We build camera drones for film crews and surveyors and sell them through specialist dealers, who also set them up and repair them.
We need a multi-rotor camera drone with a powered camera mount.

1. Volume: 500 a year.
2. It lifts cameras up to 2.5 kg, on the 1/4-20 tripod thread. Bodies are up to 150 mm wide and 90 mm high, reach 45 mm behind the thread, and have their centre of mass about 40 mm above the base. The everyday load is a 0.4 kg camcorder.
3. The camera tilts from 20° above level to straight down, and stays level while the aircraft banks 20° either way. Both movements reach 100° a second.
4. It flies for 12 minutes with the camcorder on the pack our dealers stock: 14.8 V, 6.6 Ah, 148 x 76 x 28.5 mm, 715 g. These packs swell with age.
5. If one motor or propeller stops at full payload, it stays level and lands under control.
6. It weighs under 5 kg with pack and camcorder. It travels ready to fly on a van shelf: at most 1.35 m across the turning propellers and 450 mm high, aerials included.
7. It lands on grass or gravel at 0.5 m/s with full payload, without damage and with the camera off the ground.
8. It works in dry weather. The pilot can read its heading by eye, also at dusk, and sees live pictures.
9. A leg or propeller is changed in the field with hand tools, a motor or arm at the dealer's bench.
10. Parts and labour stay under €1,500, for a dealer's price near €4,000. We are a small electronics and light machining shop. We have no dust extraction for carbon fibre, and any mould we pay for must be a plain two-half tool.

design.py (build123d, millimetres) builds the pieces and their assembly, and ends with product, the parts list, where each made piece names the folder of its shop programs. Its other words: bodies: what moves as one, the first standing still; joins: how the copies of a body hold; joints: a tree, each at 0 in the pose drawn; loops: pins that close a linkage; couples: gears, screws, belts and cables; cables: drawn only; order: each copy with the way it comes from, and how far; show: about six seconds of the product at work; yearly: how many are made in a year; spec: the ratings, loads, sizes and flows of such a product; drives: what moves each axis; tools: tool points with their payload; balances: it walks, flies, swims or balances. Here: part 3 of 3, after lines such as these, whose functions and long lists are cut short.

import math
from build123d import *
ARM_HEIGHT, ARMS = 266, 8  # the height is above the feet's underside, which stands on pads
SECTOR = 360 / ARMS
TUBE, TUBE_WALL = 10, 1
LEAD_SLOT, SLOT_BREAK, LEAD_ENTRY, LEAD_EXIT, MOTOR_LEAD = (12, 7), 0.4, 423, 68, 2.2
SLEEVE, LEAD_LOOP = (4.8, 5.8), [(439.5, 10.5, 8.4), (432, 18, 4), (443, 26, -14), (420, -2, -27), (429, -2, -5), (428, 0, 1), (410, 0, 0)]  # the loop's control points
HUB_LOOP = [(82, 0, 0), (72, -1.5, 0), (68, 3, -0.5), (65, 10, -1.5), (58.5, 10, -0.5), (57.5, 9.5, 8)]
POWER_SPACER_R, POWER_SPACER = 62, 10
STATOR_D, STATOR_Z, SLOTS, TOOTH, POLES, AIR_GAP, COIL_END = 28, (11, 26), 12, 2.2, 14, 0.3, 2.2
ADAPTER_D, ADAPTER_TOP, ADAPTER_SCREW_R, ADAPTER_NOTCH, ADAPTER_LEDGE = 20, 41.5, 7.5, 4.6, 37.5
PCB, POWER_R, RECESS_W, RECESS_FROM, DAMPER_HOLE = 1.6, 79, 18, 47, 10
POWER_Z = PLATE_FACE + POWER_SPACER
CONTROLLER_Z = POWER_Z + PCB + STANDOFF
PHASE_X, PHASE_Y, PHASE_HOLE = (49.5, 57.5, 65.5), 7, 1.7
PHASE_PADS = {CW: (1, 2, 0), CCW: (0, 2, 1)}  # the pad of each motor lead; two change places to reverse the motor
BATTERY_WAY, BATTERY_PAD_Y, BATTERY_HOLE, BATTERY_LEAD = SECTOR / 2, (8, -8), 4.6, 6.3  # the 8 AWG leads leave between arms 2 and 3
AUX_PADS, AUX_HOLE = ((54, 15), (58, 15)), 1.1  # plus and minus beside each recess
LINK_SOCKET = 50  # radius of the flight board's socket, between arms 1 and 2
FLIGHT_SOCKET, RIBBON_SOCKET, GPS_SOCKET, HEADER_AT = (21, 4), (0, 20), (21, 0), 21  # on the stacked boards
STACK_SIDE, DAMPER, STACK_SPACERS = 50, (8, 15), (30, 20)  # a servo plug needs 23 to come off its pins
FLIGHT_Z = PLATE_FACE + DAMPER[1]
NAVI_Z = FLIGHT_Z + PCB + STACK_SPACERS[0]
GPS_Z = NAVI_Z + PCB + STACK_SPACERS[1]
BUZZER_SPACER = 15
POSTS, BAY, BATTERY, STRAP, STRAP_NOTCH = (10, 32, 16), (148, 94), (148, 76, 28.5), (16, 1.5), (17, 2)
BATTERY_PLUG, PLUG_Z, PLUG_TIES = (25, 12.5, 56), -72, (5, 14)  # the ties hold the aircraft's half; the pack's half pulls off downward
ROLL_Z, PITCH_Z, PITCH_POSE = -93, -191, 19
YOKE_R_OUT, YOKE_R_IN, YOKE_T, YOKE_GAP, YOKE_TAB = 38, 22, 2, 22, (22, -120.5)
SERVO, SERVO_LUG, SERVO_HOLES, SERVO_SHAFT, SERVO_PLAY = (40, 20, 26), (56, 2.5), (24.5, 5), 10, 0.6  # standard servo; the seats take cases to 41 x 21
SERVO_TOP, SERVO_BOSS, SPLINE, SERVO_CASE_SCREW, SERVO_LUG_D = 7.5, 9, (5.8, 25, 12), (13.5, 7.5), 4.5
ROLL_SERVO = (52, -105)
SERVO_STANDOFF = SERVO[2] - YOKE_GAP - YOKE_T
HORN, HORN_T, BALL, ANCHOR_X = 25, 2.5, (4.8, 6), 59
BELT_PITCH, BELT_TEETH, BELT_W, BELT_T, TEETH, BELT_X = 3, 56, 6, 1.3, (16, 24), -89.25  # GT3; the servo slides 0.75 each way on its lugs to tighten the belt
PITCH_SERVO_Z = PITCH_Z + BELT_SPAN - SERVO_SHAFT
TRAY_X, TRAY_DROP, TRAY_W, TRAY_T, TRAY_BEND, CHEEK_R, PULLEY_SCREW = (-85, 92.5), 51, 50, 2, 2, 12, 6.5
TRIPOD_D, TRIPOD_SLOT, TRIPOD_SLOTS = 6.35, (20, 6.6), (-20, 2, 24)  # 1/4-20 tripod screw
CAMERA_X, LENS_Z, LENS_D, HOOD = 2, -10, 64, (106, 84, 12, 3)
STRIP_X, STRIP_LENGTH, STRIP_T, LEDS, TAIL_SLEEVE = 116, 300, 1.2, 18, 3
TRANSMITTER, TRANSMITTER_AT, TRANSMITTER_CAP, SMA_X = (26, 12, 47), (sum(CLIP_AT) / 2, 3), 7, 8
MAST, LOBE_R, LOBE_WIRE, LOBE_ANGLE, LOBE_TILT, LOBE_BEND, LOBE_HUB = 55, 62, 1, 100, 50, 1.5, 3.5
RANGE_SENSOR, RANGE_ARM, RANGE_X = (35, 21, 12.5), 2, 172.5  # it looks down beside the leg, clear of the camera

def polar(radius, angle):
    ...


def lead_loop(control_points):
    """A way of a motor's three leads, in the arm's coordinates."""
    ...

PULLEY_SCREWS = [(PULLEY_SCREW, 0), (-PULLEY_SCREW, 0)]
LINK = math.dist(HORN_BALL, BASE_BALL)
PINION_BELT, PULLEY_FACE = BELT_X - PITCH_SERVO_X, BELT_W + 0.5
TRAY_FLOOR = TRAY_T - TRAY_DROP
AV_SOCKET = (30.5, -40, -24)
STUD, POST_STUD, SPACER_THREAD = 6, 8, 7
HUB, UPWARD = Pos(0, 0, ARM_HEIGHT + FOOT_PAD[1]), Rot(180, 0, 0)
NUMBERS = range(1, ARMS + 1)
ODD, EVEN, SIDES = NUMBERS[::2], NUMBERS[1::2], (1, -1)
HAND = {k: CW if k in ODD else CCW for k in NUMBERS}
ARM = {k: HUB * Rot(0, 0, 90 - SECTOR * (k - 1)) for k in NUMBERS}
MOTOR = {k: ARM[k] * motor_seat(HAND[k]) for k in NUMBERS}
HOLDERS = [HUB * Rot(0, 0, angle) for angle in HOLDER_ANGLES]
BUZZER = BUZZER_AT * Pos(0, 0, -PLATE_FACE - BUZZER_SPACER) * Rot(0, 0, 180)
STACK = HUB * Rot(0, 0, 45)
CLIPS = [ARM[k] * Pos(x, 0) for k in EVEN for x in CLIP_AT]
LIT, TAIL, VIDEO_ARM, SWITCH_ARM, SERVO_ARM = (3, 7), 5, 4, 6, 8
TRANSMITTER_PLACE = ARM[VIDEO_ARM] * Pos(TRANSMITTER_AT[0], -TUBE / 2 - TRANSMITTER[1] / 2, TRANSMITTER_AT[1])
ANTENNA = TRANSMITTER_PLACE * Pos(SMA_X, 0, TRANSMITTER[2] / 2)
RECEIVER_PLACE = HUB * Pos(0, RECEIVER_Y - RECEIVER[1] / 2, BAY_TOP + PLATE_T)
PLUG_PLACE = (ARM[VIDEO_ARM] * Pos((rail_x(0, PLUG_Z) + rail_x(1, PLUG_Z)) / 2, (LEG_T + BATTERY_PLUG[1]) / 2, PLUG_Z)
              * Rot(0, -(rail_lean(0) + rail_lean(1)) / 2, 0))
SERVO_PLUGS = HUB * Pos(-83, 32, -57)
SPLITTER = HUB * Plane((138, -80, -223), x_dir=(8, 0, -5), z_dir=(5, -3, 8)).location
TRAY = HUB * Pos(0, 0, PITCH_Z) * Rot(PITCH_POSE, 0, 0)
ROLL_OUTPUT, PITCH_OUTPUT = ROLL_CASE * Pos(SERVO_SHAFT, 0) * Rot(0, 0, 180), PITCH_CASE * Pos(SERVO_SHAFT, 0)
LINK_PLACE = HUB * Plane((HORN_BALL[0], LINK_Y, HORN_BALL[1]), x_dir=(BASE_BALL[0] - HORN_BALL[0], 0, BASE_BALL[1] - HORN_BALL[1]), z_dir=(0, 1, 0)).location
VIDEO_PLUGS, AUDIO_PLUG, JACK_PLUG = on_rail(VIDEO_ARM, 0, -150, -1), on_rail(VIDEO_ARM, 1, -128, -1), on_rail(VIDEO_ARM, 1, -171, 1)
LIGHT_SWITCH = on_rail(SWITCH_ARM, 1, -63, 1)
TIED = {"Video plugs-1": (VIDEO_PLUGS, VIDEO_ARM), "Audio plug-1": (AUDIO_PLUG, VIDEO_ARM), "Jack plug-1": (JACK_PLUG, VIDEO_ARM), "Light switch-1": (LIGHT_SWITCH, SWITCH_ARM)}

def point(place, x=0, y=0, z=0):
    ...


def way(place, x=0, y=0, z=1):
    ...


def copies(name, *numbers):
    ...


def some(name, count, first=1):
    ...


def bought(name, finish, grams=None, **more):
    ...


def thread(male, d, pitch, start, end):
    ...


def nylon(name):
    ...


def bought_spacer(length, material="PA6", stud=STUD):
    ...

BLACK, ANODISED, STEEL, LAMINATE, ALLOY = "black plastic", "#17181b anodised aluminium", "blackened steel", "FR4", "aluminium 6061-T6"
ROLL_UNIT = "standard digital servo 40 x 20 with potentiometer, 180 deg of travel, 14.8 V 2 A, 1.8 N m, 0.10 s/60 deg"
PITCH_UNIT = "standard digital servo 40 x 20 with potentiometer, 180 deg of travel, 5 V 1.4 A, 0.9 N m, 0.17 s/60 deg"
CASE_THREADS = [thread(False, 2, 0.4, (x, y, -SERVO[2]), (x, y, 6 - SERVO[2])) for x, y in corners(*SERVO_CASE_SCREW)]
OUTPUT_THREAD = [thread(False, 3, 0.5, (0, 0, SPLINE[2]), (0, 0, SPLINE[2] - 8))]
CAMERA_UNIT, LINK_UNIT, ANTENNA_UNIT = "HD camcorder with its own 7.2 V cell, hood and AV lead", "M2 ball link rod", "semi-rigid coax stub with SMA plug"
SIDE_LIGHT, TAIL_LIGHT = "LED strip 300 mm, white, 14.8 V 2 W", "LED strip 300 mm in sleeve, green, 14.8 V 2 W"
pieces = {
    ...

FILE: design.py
    "Horn screw": bought("ISO7045 M3x8", STEEL),
    **{name: bought("ISO7045 M3x10", STEEL) for name in ("Mount screw", "Pinion screw")},
    **{name: bought("ISO7045 M3x18", "stainless steel") for name in ("Arm screw", "Post screw")},
    **{name: bought("ISO10511 M3", "stainless steel") for name in ("Arm locknut", "Axle locknut", "Roll servo locknut")},
    **{name: nylon("ISO4032 M3") for name in ("Rim nut", "Spacer nut", "Stack nut")},
    "Rim screw": bought("ISO7045 M3x16", "light grey plastic", material="PA6"),
    "Board screw": nylon("ISO7045 M3x8"),
    "Dome screw": bought("TAPPING 2.2x6.5", "stainless steel"),
    "Clip screw": bought("ISO7045 M2.5x14", STEEL),
    "Clip nut": bought("ISO4032 M2.5", STEEL),
    "Hanger screw with thread lock": bought("ISO7045 M2.5x10", STEEL),
    "Pin screw with thread lock": bought("ISO7045 M2.5x5", "stainless steel"),
    "Bearing plate screw": bought("ISO7380 M3x6", "stainless steel"),
    "Yoke screw": bought("ISO7380 M3x8", "stainless steel"),
    "Right axle screw": bought("ISO7380 M3x14", STEEL),
    "Left axle screw": bought("ISO7380 M3x22", STEEL),
    "Propeller washer": bought("ISO7089 M4", STEEL),
    "Propeller locknut": bought("ISO10511 M4", "zinc steel"),
    "Roll pin": bought("hardened dowel pin ISO 8734, 3 m6 x 26", "steel", material="bearing steel 100Cr6"),
    **{name: bought_spacer(length) for name, length in (("Power spacer", POWER_SPACER), ("Long stack spacer", STACK_SPACERS[0]), ("Stack spacer", STACK_SPACERS[1]),
                                                         ("Buzzer spacer", BUZZER_SPACER))},
    "Upper post": bought_spacer(POSTS[0], ALLOY, POST_STUD),
    "Middle post": bought_spacer(POSTS[1], "PA6-GF30", POST_STUD),  # no metal beside the battery's pouch
    "Lower post": bought_spacer(POSTS[2], ALLOY, stud=0),
    "Yoke spacer": bought_spacer(YOKE_GAP, ALLOY, stud=0),
    "Servo spacer": nylon(f"round spacer 6 x 3.2 x {SERVO_STANDOFF}"),
    "Damper": bought("rubber vibration damper M3, 8 x 15", "black rubber", 2,
                     threads=[thread(False, 3, 0.5, (0, 0, 0), (0, 0, STUD)), thread(True, 3, 0.5, (0, 0, DAMPER[1]), (0, 0, DAMPER[1] + STUD))]),
    "Supply pin": bought("board-to-board solder pin 2 mm with a 2.5 mm collar, tinned, 30 A", "tin", material="brass C360"),
    "Bus header": bought("pin header 1 x 2, 2.54 mm", BLACK, 0.1, material="brass C260"),
    "Capacitor": bought("electrolytic capacitor 330uF 35V, low ESR, 8 x 15", "dark blue plastic", 1.3),
    "Satellite receiver": bought("GPS receiver module with patch antenna, 5 V 0.3 W", "dark green plastic", 22),
    "Buzzer": bought("buzzer on carrier, 14.8 V 0.3 W", BLACK, 4),
    "Battery": bought("lithium polymer battery 4S, 14.8 V 6.6 Ah 30C, with 8 AWG leads and balance lead", "#141c30 plastic", 715),
    "Battery strap": bought("hook-and-loop strap 16 mm", "black fabric", 6, material="fabric"),

    "Foam pad": bought("self-adhesive foam strip 6 x 5", "black rubber", 0.2, material="foam"),
    "Battery plug": bought("AS150 anti-spark plug pair, 7 mm contacts, 150 A lasting, 200 A peak", "#d8301c plastic", 40),
    "Servo plugs": bought("six-pole servo plug and socket, 2 x 3, 2.54 mm, keyed and latched, 3 A", BLACK, 3),
    "Radio receiver": bought("2.4 GHz radio receiver, 5 V 0.4 W", "#12242b plastic", 16),
    "Roll servo": bought(ROLL_UNIT, "#161b24 plastic", 60, threads=CASE_THREADS),
    "Roll servo output": bought(ROLL_UNIT, "steel", 2, threads=OUTPUT_THREAD),
    "Pitch servo": bought(PITCH_UNIT, "#161b24 plastic", 50, threads=CASE_THREADS),
    "Pitch servo output": bought(PITCH_UNIT, "brass", 2, threads=OUTPUT_THREAD),
    "Servo horn": bought("aluminium servo horn, 25 teeth, 25 mm", ANODISED, 1.5, threads=[thread(False, 2, 0.4, (HORN, 0, SPLINE[2]), (HORN, 0, SPLINE[2] - HORN_T))]),
    "Roll link": bought(LINK_UNIT, "steel", 1.5),
    "Link ball": bought(LINK_UNIT, "brass", 0.4),
    "Pinion": bought("GT3 pulley, 3 mm pitch, 16 teeth, for a 25-tooth servo spline", ANODISED, 6),
    "Pulley": bought("GT3 pulley, 3 mm pitch, 24 teeth, flange mount", ANODISED, 8, threads=[thread(False, 2, 0.4, (x, y, TRAY_X[0]), (x, y, BELT_X - PULLEY_FACE / 2)) for x, y in PULLEY_SCREWS]),
    "Belt": bought("toothed belt GT3 168 x 6, 3 mm pitch", "#b08a62 rubber", 2.5, material="rubber"),
    "Camcorder": bought(CAMERA_UNIT, "#1a1b1f plastic", 400, threads=[thread(False, TRIPOD_D, 1.27, (CAMERA_X, 0, TRAY_FLOOR), (CAMERA_X, 0, TRAY_FLOOR + 7))]),
    "Lens": bought(CAMERA_UNIT, "#10202c plastic", 8),
    "Screen glass": bought(CAMERA_UNIT, "#4a4650 plastic", 4),
    "Tripod screw": bought("tripod screw 1/4-20", STEEL, 4, threads=[thread(True, TRIPOD_D, 1.27, (0, 0, 0), (0, 0, -6.5))]),
    "Side light strip": bought(SIDE_LIGHT, "#c07a14 plastic", 5),
    "White LEDs": bought(SIDE_LIGHT, "white plastic", 2),
    "Tail light strip": bought(TAIL_LIGHT, "#a8841c plastic", 14),
    "Green LEDs": bought(TAIL_LIGHT, "#30e070 plastic", 2),
    "Video transmitter": bought("1.3 GHz video transmitter, 14.8 V 4 W", "#b4c8dc paint", 30, threads=[thread(True, 6.35, 0.706, (SMA_X, 0, TRANSMITTER[2] / 2 + 8), (SMA_X, 0, TRANSMITTER[2] / 2 + 1))]),
    "Antenna nut": bought(ANTENNA_UNIT, "#d8324a plastic", 3, material="brass C360", threads=[thread(False, 6.35, 0.706, (0, 0, 2), (0, 0, 8))]),
    "Antenna mast": bought(ANTENNA_UNIT, "light grey plastic", 4, material="copper"),
    "Video plugs": bought("RCA plug and socket", "#e8c81c plastic", 9),
    "Audio plug": bought("RCA plug", "white plastic", 5),
    "Jack plug": bought("3.5 mm AV jack and socket", BLACK, 5),
    "Lead splitter": bought("moulded splitter of the AV lead", BLACK, 7),
    "Range sensor": bought("laser range sensor, 0.2 to 8 m, 2 deg beam, 5 V 0.35 W", BLACK, 5),
    "Foot pad": bought("rubber tube 20 x 10, 70 Shore A, cut to 20", "black rubber", material="rubber"),
    "Light switch": bought("radio-controlled light switch module, 14.8 V 1 A", "white plastic", 5),
    **{name: nylon("cable tie 2.5 mm") for name in ("Plug tie", "Receiver tie", "Transmitter tie", "Foot pad tie", "Range sensor tie")},
    "Battery plug tie": bought("cable tie 2.5 mm", "white plastic", material="PA6"),
}


def arm_copy(k):
    return "Red arm-1" if k == 1 else f"{'Arm' if k in ODD else 'Leg arm'}-{k // 2}"


def prop_copy(k):
    return f"Propeller {'CW' if k in ODD else 'CCW'}-{(k + 1) // 2}"


def adapter_screws(k):
    return some("Adapter screw with thread lock", 3, 3 * k - 2)


def bearing(name, *numbers):
    return copies(f"{name} bearing inner ring", *numbers) + copies(f"{name} bearing outer ring", *numbers)


ROTOR_PIECES = ("Motor can", "Motor magnets", "Motor bell", "Motor shaft", "Shaft clip", "Grub screw with thread lock", "Lower bearing inner ring", "Upper bearing inner ring",
                "Wave washer", "Propeller adapter", "Propeller washer", "Propeller locknut")
CAMERA_COPIES = [f"{name}-1" for name, piece in pieces.items() if piece.get("bought") == CAMERA_UNIT]
bodies = {
    "frame": ["Centre plate-1"],
    **{f"rotor {k}": [prop_copy(k), *[f"{name}-{k}" for name in ROTOR_PIECES], *adapter_screws(k)] for k in NUMBERS},
    "yoke": ["Yoke front-1", "Yoke rear-1", "Servo block-1", "Belt-1", *some("Bearing plate", 2), *some("Mount bearing outer ring", 4), *some("Yoke spacer", 2), *some("Yoke screw", 14),
             *some("Pitch block", 2), "Roll servo-1", "Pitch servo-1", *some("Case screw", 2),
             *[c for name in ("Bearing plate screw", "Servo spacer", "Roll servo screw", "Roll servo locknut", "Pitch servo screw") for c in some(name, 4)]],
    "horn": ["Servo horn-1", "Roll servo output-1", "Horn screw-1", "Link ball-1", "Horn link screw with thread lock-1"],
    "link": ["Roll link-1"],
    "pinion": ["Pinion-1", "Pitch servo output-1", "Pinion screw-1"],
    "tray": ["Tray-1", "Pulley-1", "Right axle screw-1", "Left axle screw-1", "Tripod screw-1", *some("Pulley screw with thread lock", 2), *some("Axle locknut", 2),
             *copies("Bearing spacer", 3, 4), *copies("Mount bearing inner ring", 3, 4), *CAMERA_COPIES],
}

# Every screw and nut on a metal thread without a nylon insert is set with thread lock.
joins = [
    # Both rings of a motor's lower bearing are pressed. The upper inner ring slides on the oiled shaft, so that the wave washer can move it and preload both
    *[[f"{a}-{k}", f"{b}-{k}", how] for k in NUMBERS for a, b, how in (
        ("Lower bearing outer ring", "Motor base", "press"), ("Upper bearing outer ring", "Motor base", "press"), ("Motor stator", "Motor base", "glue"),
        ("Lower bearing inner ring", "Motor shaft", "press"), ("Motor shaft", "Motor bell", "press"),
        ("Motor can", "Motor bell", "glue"), ("Motor magnets", "Motor can", "glue"), ("Capacitor", "Motor controller", "solder"))],
    *[[pin, board, "solder"] for k in NUMBERS for pin in (*some("Supply pin", 2, 2 * k - 1), f"Bus header-{k}") for board in ("Power board-1", f"Motor controller-{k}")],
    # A clip is drawn as moulded; its screw closes the ears by 0.7 onto the leg's tongue
    *[[f"Leg clip-{n + 1}", arm_copy(EVEN[n // 2]), "clamp"] for n in range(len(CLIPS))],
    *[[f"Mount bearing outer ring-{n + 1}", seat, "press"] for n, seat in enumerate(some("Bearing plate", 2) + some("Pitch block", 2))],
    *[[strip_copy, arm_copy(k), "glue"] for strip_copy, k in zip((*some("Side light strip", 2), "Tail light strip-1"), (*LIT, TAIL))],
    *[[ring_copy, "Roll pin-1", "press"] for ring_copy in some("Mount bearing inner ring", 2)],
    # Parts of bought units, as sold: the LEDs are soldered on their strip, and the glasses are set in the camcorder
    *[[f"White LEDs-{n}", f"Side light strip-{n}", "glue"] for n in (1, 2)], ["Green LEDs-1", "Tail light strip-1", "glue"],
    *[[glass, "Camcorder-1", "glue"] for glass in ("Lens-1", "Screen glass-1")],
    *[[pad, "Battery plate-1", "glue"] for pad in some("Foam pad", 2)],
    *[[tie_copy, held, "tie"] for name, held_copies in (("Receiver tie", ("Radio receiver-1", *some("Battery plate", 2))), ("Transmitter tie", ("Video transmitter-1", arm_copy(VIDEO_ARM))),
                                                        ("Battery plug tie", ("Battery plug-1", f"Leg-{VIDEO_ARM // 2}"))) for tie_copy in some(name, 2) for held in held_copies],
    # One end of each lobe goes to the coax's core and the other to its screen; the knot is drawn as one ball
    *[[lobe_copy, "Antenna mast-1", "solder"] for lobe_copy in some("Antenna lobe", 4)],
    # The strap is drawn tight and closed by hook and loop
    *[["Battery strap-1", held, "tie"] for held in ("Battery-1", *some("Battery plate", 2))],
    *[[f"Plug tie-{n + 1}", held, "tie"] for n, (plug_copy, (_, k)) in enumerate(TIED.items()) for held in (plug_copy, f"Leg-{k // 2}")],
    *[[f"Foot pad tie-{n}", held, "tie"] for n in range(1, len(EVEN) + 1) for held in (f"Foot pad-{n}", f"Leg-{n}")],
    *[["Range sensor tie-1", held, "tie"] for held in ("Range sensor-1", arm_copy(RANGE_ARM))],
]

# The camera tilts from 24 degrees above level to straight down, and uses the whole of both ranges only in flight.
# Of their 180 degrees, the pitch servo turns 171 for this, and the roll servo 77 one way and 66 the other.
ROLL_RANGE, PITCH_RANGE = [-25, 25], [-90 - PITCH_POSE, 5]
joints = [
    *[{"name": f"rotor {k}", "type": "hinge", "on": "frame", "moves": f"rotor {k}", "at": point(MOTOR[k], z=ADAPTER_TOP), "axis": way(MOTOR[k])} for k in NUMBERS],
    {"name": "camera roll", "type": "hinge", "on": "frame", "moves": "yoke", "at": point(HUB, z=ROLL_Z), "axis": [0, 1, 0], "range": ROLL_RANGE, "lifted": True},
    {"name": "camera pitch", "type": "hinge", "on": "yoke", "moves": "tray", "at": point(TRAY), "axis": [1, 0, 0], "range": PITCH_RANGE, "lifted": True},
    {"name": "roll servo", "type": "hinge", "on": "yoke", "moves": "horn", "at": point(ROLL_OUTPUT, z=SERVO_BOSS), "axis": [0, 1, 0]},
    {"name": "roll link", "type": "hinge", "on": "horn", "moves": "link", "at": point(LINK_PLACE), "axis": [0, 1, 0]},
    {"name": "pitch servo", "type": "hinge", "on": "yoke", "moves": "pinion", "at": point(PITCH_OUTPUT, z=SERVO_BOSS), "axis": [1, 0, 0]},
]

# Rotor: 20 A x 0.0124 N m/A at peak turn the propeller at 6600 rpm for 13 N; a hover takes 3900 rpm, and 8000 is the speed limit.
# Each bell and each propeller is balanced at the bench, to 0.5 g mm.
# Servos: a third of the stall torque for good. The roll linkage gives 2.5 to 1 at its weakest and 3.7 to 1 at most, the pitch belt 1.5 to 1.
# The belt bears 120 N for good; the pitch servo's stall pulls 118 N, so it doesn't jump.
drives = [
    *[{"joint": f"rotor {k}", "by": [f"Motor stator-{k}", f"Motor magnets-{k}"], "rated": 0.2, "peak": 0.25, "speed": 48000, "brake": False} for k in NUMBERS],
    {"joint": "camera roll", "by": ["Roll servo-1", "Roll servo output-1"], "rated": 1.48, "peak": 4.4, "speed": 120, "brake": False},
    {"joint": "camera pitch", "by": ["Pitch servo-1", "Pitch servo output-1"], "rated": 0.45, "peak": 1.35, "speed": 175, "brake": False},
]

UP, DOWN, FORE, AFT, RIGHT, LEFT = [0, 0, 1], [0, 0, -1], [0, 1, 0], [0, -1, 0], [1, 0, 0], [-1, 0, 0]


def put(names, direction=None, travel=30):
    return {"put": [names] if isinstance(names, str) else names, **({"from": direction, "travel": travel} if direction else {})}


def group(name, *steps):
    return {"group": name, "steps": list(steps)}


def arm_steps(k):
    """The motor is built, then screwed to its arm. No press acts through balls: the anvil backs the shaft's free end
    for the lower inner ring and for the bell, and the base for the outer rings."""
    up, down, side = way(MOTOR[k]), way(MOTOR[k], z=-1), way(MOTOR[k], 1, 0, 0)
    return [
        group(f"shaft {k}", put(f"Motor shaft-{k}"), put(bearing("Lower", k), down, 10), put(f"Shaft clip-{k}", way(MOTOR[k], -1, 0, 0), 25)),
        group(f"bell {k}", put(f"Motor bell-{k}"), put(f"Motor can-{k}", down), put(f"Motor magnets-{k}", down)),
        group(f"motor {k}", put(f"Motor base-{k}"), put(f"@shaft {k}", down, 45), put(bearing("Upper", k), up, 20),
              put([f"Motor stator-{k}", f"Motor winding-{k}"], up, 35), put(f"Wave washer-{k}", up, 15), put(f"@bell {k}", up, 40), put(f"Grub screw with thread lock-{k}", side, 20),
              put(f"Propeller adapter-{k}", up, 10), put(adapter_screws(k), up)),
        group(f"arm {k}", put(arm_copy(k)), *[put(f"Leg clip-{n}", way(ARM[k], -1, 0, 0), 130) for n in (k, k - 1) if k in EVEN],
              put(f"Wedge-{k}", UP, 10), put(f"@motor {k}", up, 15), put(some("Motor screw with thread lock", 2, 2 * k - 1), down, 20),
              {"put": [f"Lead sleeve-{k}"], "in_place": "threaded"}),
    ]


def leg_steps(k):
    numbers = (k - 1, k)
    return [put(f"Leg-{k // 2}", DOWN, 15), put(copies("Clip screw", *numbers), way(ARM[k], 0, 1, 0), 22), put(copies("Clip nut", *numbers), way(ARM[k], 0, -1, 0), 8)]


order = [
    *[step for k in NUMBERS for step in arm_steps(k)],
    group("top plate", put("Centre plate-2"), put(some("Power spacer", 8), UP, 10), put(some("Spacer nut", 8), DOWN, 10)),
    # The screws stand in the lower plate and locate the arms and holders; the top plate comes last
    put("Centre plate-1"), put("Buzzer spacer-1", DOWN, 10), put("Spacer nut-9", UP, 10), put(some("Arm screw", 16), DOWN), put(some("Rim screw", 20), DOWN),
    *[put(f"@arm {k}", UP) for k in NUMBERS], put(some("Dome holder", 4), UP, 15), put("@top plate", UP),
    put(some("Arm locknut", 12), UP, 10), put(some("Damper", 4), UP, 10), put(some("Rim nut", 20), UP, 10), put(some("Post screw", 4), UP), put(some("Upper post", 4), DOWN, 10),
    {"put": some("Hub sleeve", ARMS), "in_place": "threaded"}, put("Buzzer-1", DOWN, 15), put("Board screw-9", DOWN, 15),
    group("power unit", put("Power board-1"), put(some("Supply pin", 2 * ARMS) + some("Bus header", ARMS), UP, 10), put(some("Motor controller", ARMS), UP, 10), put(some("Capacitor", ARMS), UP, 10)),
    put("@power unit", UP), put(some("Board screw", 8), UP),
    put("Battery plate-1", DOWN), put(some("Foam pad", 2), DOWN, 10), put(some("Middle post", 4), DOWN, 10), put("Battery plate-2", DOWN), put(some("Lower post", 4), DOWN, 10),
    put("Radio receiver-1", AFT, 50), {"put": some("Receiver tie", 2), "in_place": "tied"},
    put("Flight board-1", UP), put(some("Long stack spacer", 4), UP, 10),
    *[step for k in EVEN for step in leg_steps(k)],
    put(some("Foot pad", 4), DOWN, 15), {"put": some("Foot pad tie", 4), "in_place": "tied"},
    put("Range sensor-1", way(ARM[RANGE_ARM], 0, 1, 0), 15), {"put": ["Range sensor tie-1"], "in_place": "tied"},
    *[put([f"Side light strip-{n}", f"White LEDs-{n}"], DOWN, 10) for n in (1, 2)], put(["Tail light strip-1", "Green LEDs-1"], DOWN, 15),
    *[group(f"roll seat {n}", put(f"Bearing plate-{n}"), put(bearing("Mount", n), direction, 10)) for n, direction in ((1, AFT), (2, FORE))],
    *[group(f"pitch seat {n}", put(f"Pitch block-{n}"), put(bearing("Mount", n + 2), direction, 20)) for n, direction in ((1, RIGHT), (2, LEFT))],
    group("hanger", put("Roll hanger-1"), put("Roll pin-1", FORE), put("Pin screw with thread lock-1", DOWN, 10),
          put("Bearing spacer-1", FORE, 15), put("Bearing spacer-2", AFT, 15), put("@roll seat 1", FORE, 15), put("@roll seat 2", AFT, 15)),
    group("cradle", put("Tray-1"), put("Pulley-1", LEFT, 15), put(some("Pulley screw with thread lock", 2), RIGHT, 10), put("Left axle screw-1", RIGHT), put("Right axle screw-1", LEFT),
          put("Bearing spacer-3", RIGHT, 20), put("Bearing spacer-4", LEFT, 20), put("Belt-1", LEFT, 20), put("@pitch seat 1", RIGHT, 20), put("@pitch seat 2", LEFT, 20),
          put("Axle locknut-1", RIGHT, 15), put("Axle locknut-2", LEFT, 15)),
    group("pitch drive", put(["Pitch servo-1", "Pitch servo output-1"]), put("Pinion-1", RIGHT, 10), put("Pinion screw-1", RIGHT, 20)),
    group("mount", put("Yoke front-1"), put("@hanger", AFT), put("@cradle", DOWN, 50), put(["Servo block-1", *some("Yoke spacer", 2)], AFT),
          put(some("Yoke screw", 7) + some("Bearing plate screw", 2), FORE, 15),
          put(some("Servo spacer", 4), FORE, 10), put(["Roll servo-1", "Roll servo output-1"], FORE, 35), put(some("Roll servo screw", 4), FORE, 20), put(some("Roll servo locknut", 4), AFT, 25),
          put("@pitch drive", LEFT), put(some("Pitch servo screw", 4), LEFT, 40),
          put("Yoke rear-1", AFT, 40), put(some("Yoke screw", 7, 8) + some("Bearing plate screw", 2, 3) + some("Case screw", 2), AFT, 15),
          put("Servo horn-1", FORE, 10), put("Horn screw-1", FORE, 15), put("Mount base-1", UP, 15), put(some("Hanger screw with thread lock", 2), UP, 15),
          put(["Roll link-1", *some("Link ball", 2)], RIGHT), put("Horn link screw with thread lock-1", FORE, 15), put("Base link screw with thread lock-1", AFT, 12)),
    put("@mount", DOWN, 15), put(some("Mount screw", 4), DOWN, 15),
    {"put": CAMERA_COPIES, "path": [[0, 0, 3], way(TRAY, 0, -160, 0)]}, put("Tripod screw-1", way(TRAY, z=-1), 12),
    group("antenna", put(["Antenna mast-1", "Antenna nut-1"]), *[put(lobe_copy, way(ANTENNA * Rot(0, 0, 90 * n) * Rot(LOBE_TILT, 0, 0), *polar(1, LOBE_ANGLE / 2), 0), 20)
                                                                for n, lobe_copy in enumerate(some("Antenna lobe", 4))]),
    put("Video transmitter-1", way(ARM[VIDEO_ARM], 0, -1, 0), 15), *[{"put": [tie_copy], "in_place": "tied"} for tie_copy in some("Transmitter tie", 2)],
    # The plugs and the splitter come on their leads, each mated pair as one piece
    *[put(plug_copy, way(at, -1, 0, 0), 15) for plug_copy, (at, _) in TIED.items()], {"put": some("Plug tie", 4), "in_place": "tied"}, put("Lead splitter-1", AFT), put("Servo plugs-1", LEFT),
    # The stack is closed once the leads are plugged into the flight board
    put("Navigation board-1", UP), put(some("Stack spacer", 4), UP, 10), put("Satellite receiver-1", UP), put(some("Stack nut", 4), UP, 10),
    put("Dome-1", UP, 90), *[put(f"Dome screw-{n + 1}", way(at, 1, 0, 0), 12) for n, at in enumerate(HOLDERS)], put("@antenna", UP, 15),
    put("Battery-1", RIGHT, 160), {"put": ["Battery strap-1"], "in_place": "wound"},
    put("Battery plug-1", way(PLUG_PLACE, 0, 1, 0), 15), {"put": some("Battery plug tie", 2), "in_place": "tied"},
    *[put(name, way(MOTOR[k]), 25) for k in NUMBERS for name in (prop_copy(k), f"Propeller washer-{k}", f"Propeller locknut-{k}")],
]


def via(place, *points, body="frame"):
    return [(body, point(place, *p)) for p in points]


def lead(d, colour, *runs):
    """A cable through its points, each passed in the direction from the one before to the one after."""
    stops = [stop for run in runs for stop in run]
    legs = [(Vector(b[1]) - Vector(a[1])).normalized() for a, b in zip(stops, stops[1:])]
    ways = [legs[0], *[(a + b).normalized() for a, b in zip(legs, legs[1:])], legs[-1]]
    return {"d": d, "finish": f"{colour} rubber", "through": [[body, at, [round(v, 3) for v in to]] for (body, at), to in zip(stops, ways)]}


def sleeved(control_points, turn):
    """One of the three leads inside a sleeve."""
    return [tuple((at * Pos(polar(MOTOR_LEAD / math.sqrt(3), turn))).position) for at in lead_loop(control_points).distribute_locations(9)]


def phase_lead(k, n):
    """0.75 mm2 in silicone: from the winding through its sleeve, along the tube, through the hub's sleeve and up to the controller."""
    s, x = MOTOR_LEAD * (n - 1), PHASE_X[PHASE_PADS[HAND[k]][n]]
    outer, inner = sleeved(LEAD_LOOP, -120 * n), sleeved(HUB_LOOP, 120 - 120 * n)
    return lead(MOTOR_LEAD, "black",
                via(MOTOR[k] * Rot(0, 0, 135), (11, s, STATOR_Z[0] - COIL_END), (12.2, 0.8 * s, 5)),
                via(ARM[k], *outer, (395, *outer[-1][1:]), (97, *inner[0][1:]), *inner, (x, PHASE_Y, CONTROLLER_Z - 2), (x, PHASE_Y, CONTROLLER_Z)))


def from_power(k, pole):
    """From a pad beside recess k, down through the windows of both centre plates."""
    (x, y), low = AUX_PADS[pole], (49 + 2.6 * pole, 12.2)
    return via(ARM[k], (x, y, POWER_Z), (*low, 6), (*low, -5), (low[0] + 7, 12.5 - 2.4 * pole, -12 + pole))


def from_flight(k, y):
    """From a plug at the flight board's edge over arm k, down through the power board and the middle of the hub."""
    return via(ARM[k], (HEADER_AT, y, FLIGHT_Z + PCB), (HEADER_AT, y, 41), (26.5, y, 46.5), (32, y, 41), (32, y, 21), (28, y, 14), (20, y, 11), (13.8, y, 5), (13.5, y, -5))


def to_switch(n):
    return via(ARM[SWITCH_ARM], (90, 13 - 2 * n, -11), (112, 14 - 2 * n, -20 - 2 * n), (132, 11, -20 - 2 * n), (143, 10, -24)) + via(LIGHT_SWITCH, (0, 2.5 - 1.5 * n, 35), (0, 2.5 - 1.5 * n, 29))


def past_battery(s):
    """A core of a servo lead, from the middle of the hub to the left end of the battery."""
    return via(HUB, (-17, -9 - s, -12.5), (-40, -15 - s, -13.5), (-70 - s / 2, -18 - s, -12.5), (-83 - s, -14 - s / 2, -20), (-83 - s, 8, -25), (-83 - s, 26, -29))


def to_yoke(s):
    """On through the servo plugs, and in a slack loop over the yoke's shoulder."""
    return (via(SERVO_PLUGS, (-s, 0, 17), (-s, 0, 12), (-s, 0, -12), (-s, 0, -20))
            + via(HUB, (-89 - s, 32, -103), (-95 - s, 25, -110), (-99 - s, 18, -103), (-99 - s, 17, -93), (-98 - s, 11, -88), (-96 - s, 4, -94), body="yoke"))


def thick_lead(colour, run):
    """8 AWG in silicone: straight from corner to corner, with bends of three diameters' radius or more."""
    stops = [Vector(at) for _, at in run]
    ways = [(b - a).normalized() for a, b in zip(stops, stops[1:])]
    through = [(stops[0], ways[0])]
    for corner, way_in, way_out in zip(stops[1:], ways, ways[1:]):
        reach = max(6, 3 * BATTERY_LEAD * math.tan(math.radians(way_in.get_angle(way_out) / 2)))
        bend = TangentArc(corner - way_in * reach, corner + way_out * reach, tangent=way_in)
        through += [(bend @ t, bend % t) for t in (0, 0.25, 0.5, 0.75, 1)]
    return {"d": BATTERY_LEAD, "finish": f"{colour} rubber", "through": [["frame", [round(v, 3) for v in at], [round(v, 3) for v in to]] for at, to in [*through, (stops[-1], ways[-1])]]}


def battery_lead(pole):
    """From the power board out between the arms, and on to the top of the plug; the two poles touch, so that their fields cancel at the compass."""
    y, side = BATTERY_PAD_Y[pole], SIDES[pole]
    s, contact = side * BATTERY_LEAD / 2, side * BATTERY_PLUG[0] / 4
    return (via(HUB * Rot(0, 0, BATTERY_WAY), (0, y, POWER_Z), (0, s, -11.8), (112 + 1.5 * s, s, -11.8)) + via(HUB, (103 + s, -20, -22))
            + via(PLUG_PLACE, (contact, 0, 50), (contact, 0, BATTERY_PLUG[2] / 2)))


def battery_tail(pole):
    """From the pack's end, behind the yoke's swing, to the bottom of the plug."""
    s, contact = SIDES[pole] * BATTERY_LEAD / 2, SIDES[pole] * BATTERY_PLUG[0] / 4
    return via(HUB, (BATTERY[0] / 2, s - 28, -37), (102 + s, s - 28, -37), (116 + 1.4 * s, -72, -118 + s)) + via(PLUG_PLACE, (contact, 0, -73), (contact, 0, -BATTERY_PLUG[2] / 2))


RED, WHITE, GREY = "#d8301c", "#e8e8e4", "#9a9ca0"
POLES_COLOURED = list(enumerate((RED, "black")))
SERVO_CORES = ((-1.15, "#4a2418"), (0, RED), (1.15, "#e8841c"))
# Supply: the 14.8 V pack gives 30 A in a hover, 65 A with the full payload, 130 A at the motors' rating and 165 A at their peak.
#   It feeds the power board by 8 AWG leads and an AS150 plug (150 A lasting, 200 A peak), which is also the isolator; the stop command comes by radio.
#   Nothing may cut the pack off in flight: the flight board watches its voltage and sounds the buzzer, and each controller limits its own current.
#   14.8 V, 20 A each: eight motor controllers; each drives its motor by three leads in the arm, and senses the idle phase.
#   14.8 V, a 1 A fuse each: side lights, light switch and tail light, video transmitter, buzzer: pairs from the pads beside the recesses.
#   14.8 V, 3 A fuse: roll servo, by a pair from the last recess; its signal comes from the flight board.
#   14.8 V, 1.5 A fuse, with I2C and the buzzer line: five-wire cable to the flight board.
#   5 V, 1 A (flight board, first converter): its own logic and sensors, the radio receiver, the range sensor by a three-core lead, and by ribbon the navigation board and satellite receiver.
#   5 V, 2 A (flight board, second converter): pitch servo, by a three-wire lead. Each servo has its own driver and potentiometer.
#   Both servo leads part at one keyed plug: poles 1 to 3 are the pitch servo's minus, 5 V and signal, poles 4 to 6 the roll servo's minus, 14.8 V and signal.
#   The flight board's second servo output works the roll, its third the pitch, and its fourth the light switch, by one signal wire.
#   The camcorder runs on its own cell; its AV lead goes by the splitter and the plugs on the right rear leg to the transmitter.
cables = [
    *[phase_lead(k, n) for k in NUMBERS for n in range(3)],
    *[thick_lead(colour, run(pole)) for pole, colour in POLES_COLOURED for run in (battery_lead, battery_tail)],
    *[lead(1.8, colour, from_power(k, pole), via(ARM[k], (80, 2 - 4 * pole, -11), (102, 2 - 4 * pole, -8), (STRIP_X, 2 - 4 * pole, -6))) for k in LIT for pole, colour in POLES_COLOURED],
    *[lead(1.2, colour, from_power(1, pole)[:3], via(ARM[1], (48 + 2.6 * pole, 12.5, -13)), via(BUZZER, (16 - 2 * pole, -20 - 3 * pole, 6), (10 - 3 * pole, -25 - 3 * pole, 1), (3 - 5 * pole, -23 - pole, -0.8), (2 - 4 * pole, -18, -0.8))) for pole, colour in POLES_COLOURED],
    *[lead(1.2, colour, from_power(VIDEO_ARM, pole), via(ARM[VIDEO_ARM], (80, 2 - 2 * pole, -12), (92, -8 - 2 * pole, -22), (106, -11 - 2 * pole, -33)),
           via(TRANSMITTER_PLACE, (-7, -2 * pole, -32), (-6, -2 * pole, -TRANSMITTER[2] / 2))) for pole, colour in POLES_COLOURED],
    *[lead(1.2, colour, from_power(SWITCH_ARM, pole), to_switch(pole)) for pole, colour in POLES_COLOURED],
    lead(1.1, WHITE, from_flight(SWITCH_ARM, 3.6), via(ARM[SWITCH_ARM], (20, 7, -12), (40, 12, -14), (70, 16, -14)), to_switch(-1)),
    *[lead(1.2, colour, via(LIGHT_SWITCH, (0, -2 - 2 * pole, 29), (-2, -2 - 2 * pole, 40)), via(ARM[SWITCH_ARM], (146 + 2 * pole, 14, -4), (137, 8, 10 + pole), (122, 8, 11 + pole), (104, 16, 2 + 2 * pole)),
           via(ARM[TAIL], (90, -30, 2 * pole - 1), (98, -12, 2 * pole - 7), (108, 2 * pole - 3, -7.5), (STRIP_X, 2 * pole - 1, -5.7))) for pole, colour in enumerate((RED, WHITE))],
    *[lead(1, colour, via(ARM[1] * Rot(0, 0, -SECTOR / 2), (LINK_SOCKET + 1.25 * s, 0, POWER_Z + PCB), (LINK_SOCKET + 1.25 * s, 0, 32 + s / 2), (40, s / 2, 40 + s)),
           via(STACK * Pos(FLIGHT_SOCKET), (4, 2 + s, 37), (0, 1.25 * s, 31), (0, 1.25 * s, FLIGHT_Z + PCB))) for s, colour in zip(range(-2, 3), (RED, "black", GREY, GREY, GREY))],
    *[lead(1, GREY, via(STACK * Pos(RIBBON_SOCKET), (x, 0, FLIGHT_Z + PCB), (x, 1, 33), (x, 9, 44), (x, 10, NAVI_Z + 10), (x, 5, NAVI_Z + 15), (x, 0, NAVI_Z + 10), (x, 0, NAVI_Z + PCB))) for x in (-1.5, -0.5, 0.5, 1.5)],
    *[lead(1, colour, via(STACK * Pos(GPS_SOCKET), (0, y, NAVI_Z + PCB), (0, y, NAVI_Z + 9), (-4, y, NAVI_Z + 16), (-4, y, GPS_Z))) for y, colour in ((-1.25, RED), (0, GREY), (1.25, "black"))],
    *[lead(1.1, colour, from_flight(SWITCH_ARM, s), past_battery(s), to_yoke(1.7 + s),
           via(HUB, (-103, -s, -104), (-120, -s, -107), (-130, -s, -117), (-131, -s, PITCH_SERVO_Z + SERVO[0] / 2), body="yoke")) for s, colour in SERVO_CORES],
    *[lead(1.1, colour, source, to_yoke(s - 1.7),
           via(HUB, (-86, -2 - s, -103), (-71, -3 - s, -104), (-50, -4 - s, -103), (-25, -4 - s, -103), (0, -5 - s, -106), (20, -4 - s, -105), (ROLL_SERVO[0] - SERVO[0] / 2, -4 - s, ROLL_SERVO[1]), body="yoke"))
      for (s, colour), source in zip(SERVO_CORES, (*[from_power(SERVO_ARM, pole) + via(HUB, (-62, 31 - 2 * pole, -12), (-76, 32 - 2 * pole, -14), (-81.3 + 1.15 * pole, 33, -26)) for pole in (1, 0)],
                                                   from_flight(SWITCH_ARM, -3.6) + past_battery(-2.4)))],
    *[lead(1.1, colour, from_flight(4, y + s), via(HUB, (10 + y + s, -19, -12.5), (12 + 2 * y + s, -40, -12.5), (22 + 3 * y + s, -60, -16), (24 + 2 * y + s, -68, -28 - s), (8, -68 - y, -38 + y - s)),
           via(RECEIVER_PLACE, (2 * y - 2 - s, -13, -11), (2 * y - s, -3, -7))) for y in (1.8, -1.8) for s, colour in SERVO_CORES],
    lead(2.5, WHITE, via(RECEIVER_PLACE, (-6, -7, -22), (-14, -17, -25), (-32, -32, -33))),
    # The range sensor's lead goes down through the plates' windows beside its arm
    lead(1.8, GREY, from_flight(RANGE_ARM, -2.4)[:5],
         via(ARM[RANGE_ARM], (34.5, -0.5, 14), (41, 4.5, 11.8), (48, 9.8, 10), (51.5, 12, 3), (52, 12, -5), (57, 12.5, -11), (70, 13, -12.5), (86, 13.5, -11), (98, 13, -4),
             (112, 13, -1), (RANGE_X - RANGE_SENSOR[0] / 2, (TUBE + RANGE_SENSOR[1]) / 2, 0))),
    lead(3, "black", via(TRAY, (AV_SOCKET[0] + 25, *AV_SOCKET[1:]), (70, -42, -25), body="tray"), via(HUB, (104, -58, -238)),
         via(SPLITTER, (0, 0, -30), (0, 0, -20), (0, 0, 20), (0, 0, 30)), via(JACK_PLUG, (-22, -4, -48), (-9, 0, -49), (0, 0, -36), (0, 0, -24))),
    lead(2.5, "black", via(JACK_PLUG, (0, 0, 18), (0, 0, 27), (0, 8, 37), (3, 18, 32)), via(ARM[VIDEO_ARM], (234, -6, -162), (240, -14, -190), (228, -13, -202)), via(VIDEO_PLUGS, (0, 0, -50), (0, 0, -42))),
    *[lead(2.5, "black", via(at, (0, 0, top), (0, 0, top + 25), (-1, 0, run)), via(TRANSMITTER_PLACE, (x + 4, 0, -36), (x, 0, -TRANSMITTER[2] / 2)))
      for at, top, run, x in ((VIDEO_PLUGS, 30, 100, 0), (AUDIO_PLUG, 27, 75, 7))],
]

spin = lambda turns: {f"rotor {k}": HAND[k] * 360 * turns for k in NUMBERS}
product = {
    "name": "Octocopter camera drone",
    "yearly": 500,
    "pieces": pieces,
    "bodies": bodies,
    "joins": joins,
    "joints": joints,
    "loops": [{"between": ["link", "frame"], "at": point(LINK_PLACE, LINK), "axis": [0, 1, 0]}],
    "couples": [{"follows": "pitch servo", "drive": "camera pitch", "between": ["Pinion-1", "Pulley-1"], "belt": "Belt-1"}],
    "drives": drives,
    "tools": [{"on": "Tray-1", "at": point(TRAY, CAMERA_X, 0, LENS_Z), "payload_kg": 2.5}],
    "balances": True,
    "cables": cables,
    "order": order,
    "show": [
        {"move": spin(2), "seconds": 1, "steady": True},
        {"light": True, "move": {**spin(6), "camera pitch": -65}, "seconds": 1.5, "steady": True},
        {"move": {**spin(9), "camera roll": 20, "camera pitch": -40}, "seconds": 1, "steady": True},
        {"move": {**spin(13), "camera roll": -20, "camera pitch": -PITCH_POSE}, "seconds": 1.5, "steady": True},
        {"move": {**spin(16), "camera roll": 0, "camera pitch": 0}, "seconds": 1, "steady": True},
    ],
    "spec": {"grams": 3400, "volts": 14.8, "watts": 450, "run_hours": 0.2, "rpm": 8000, "use": "aircraft, outdoor", "mates": [["Tripod screw-1", "1/4-20"]]},
}
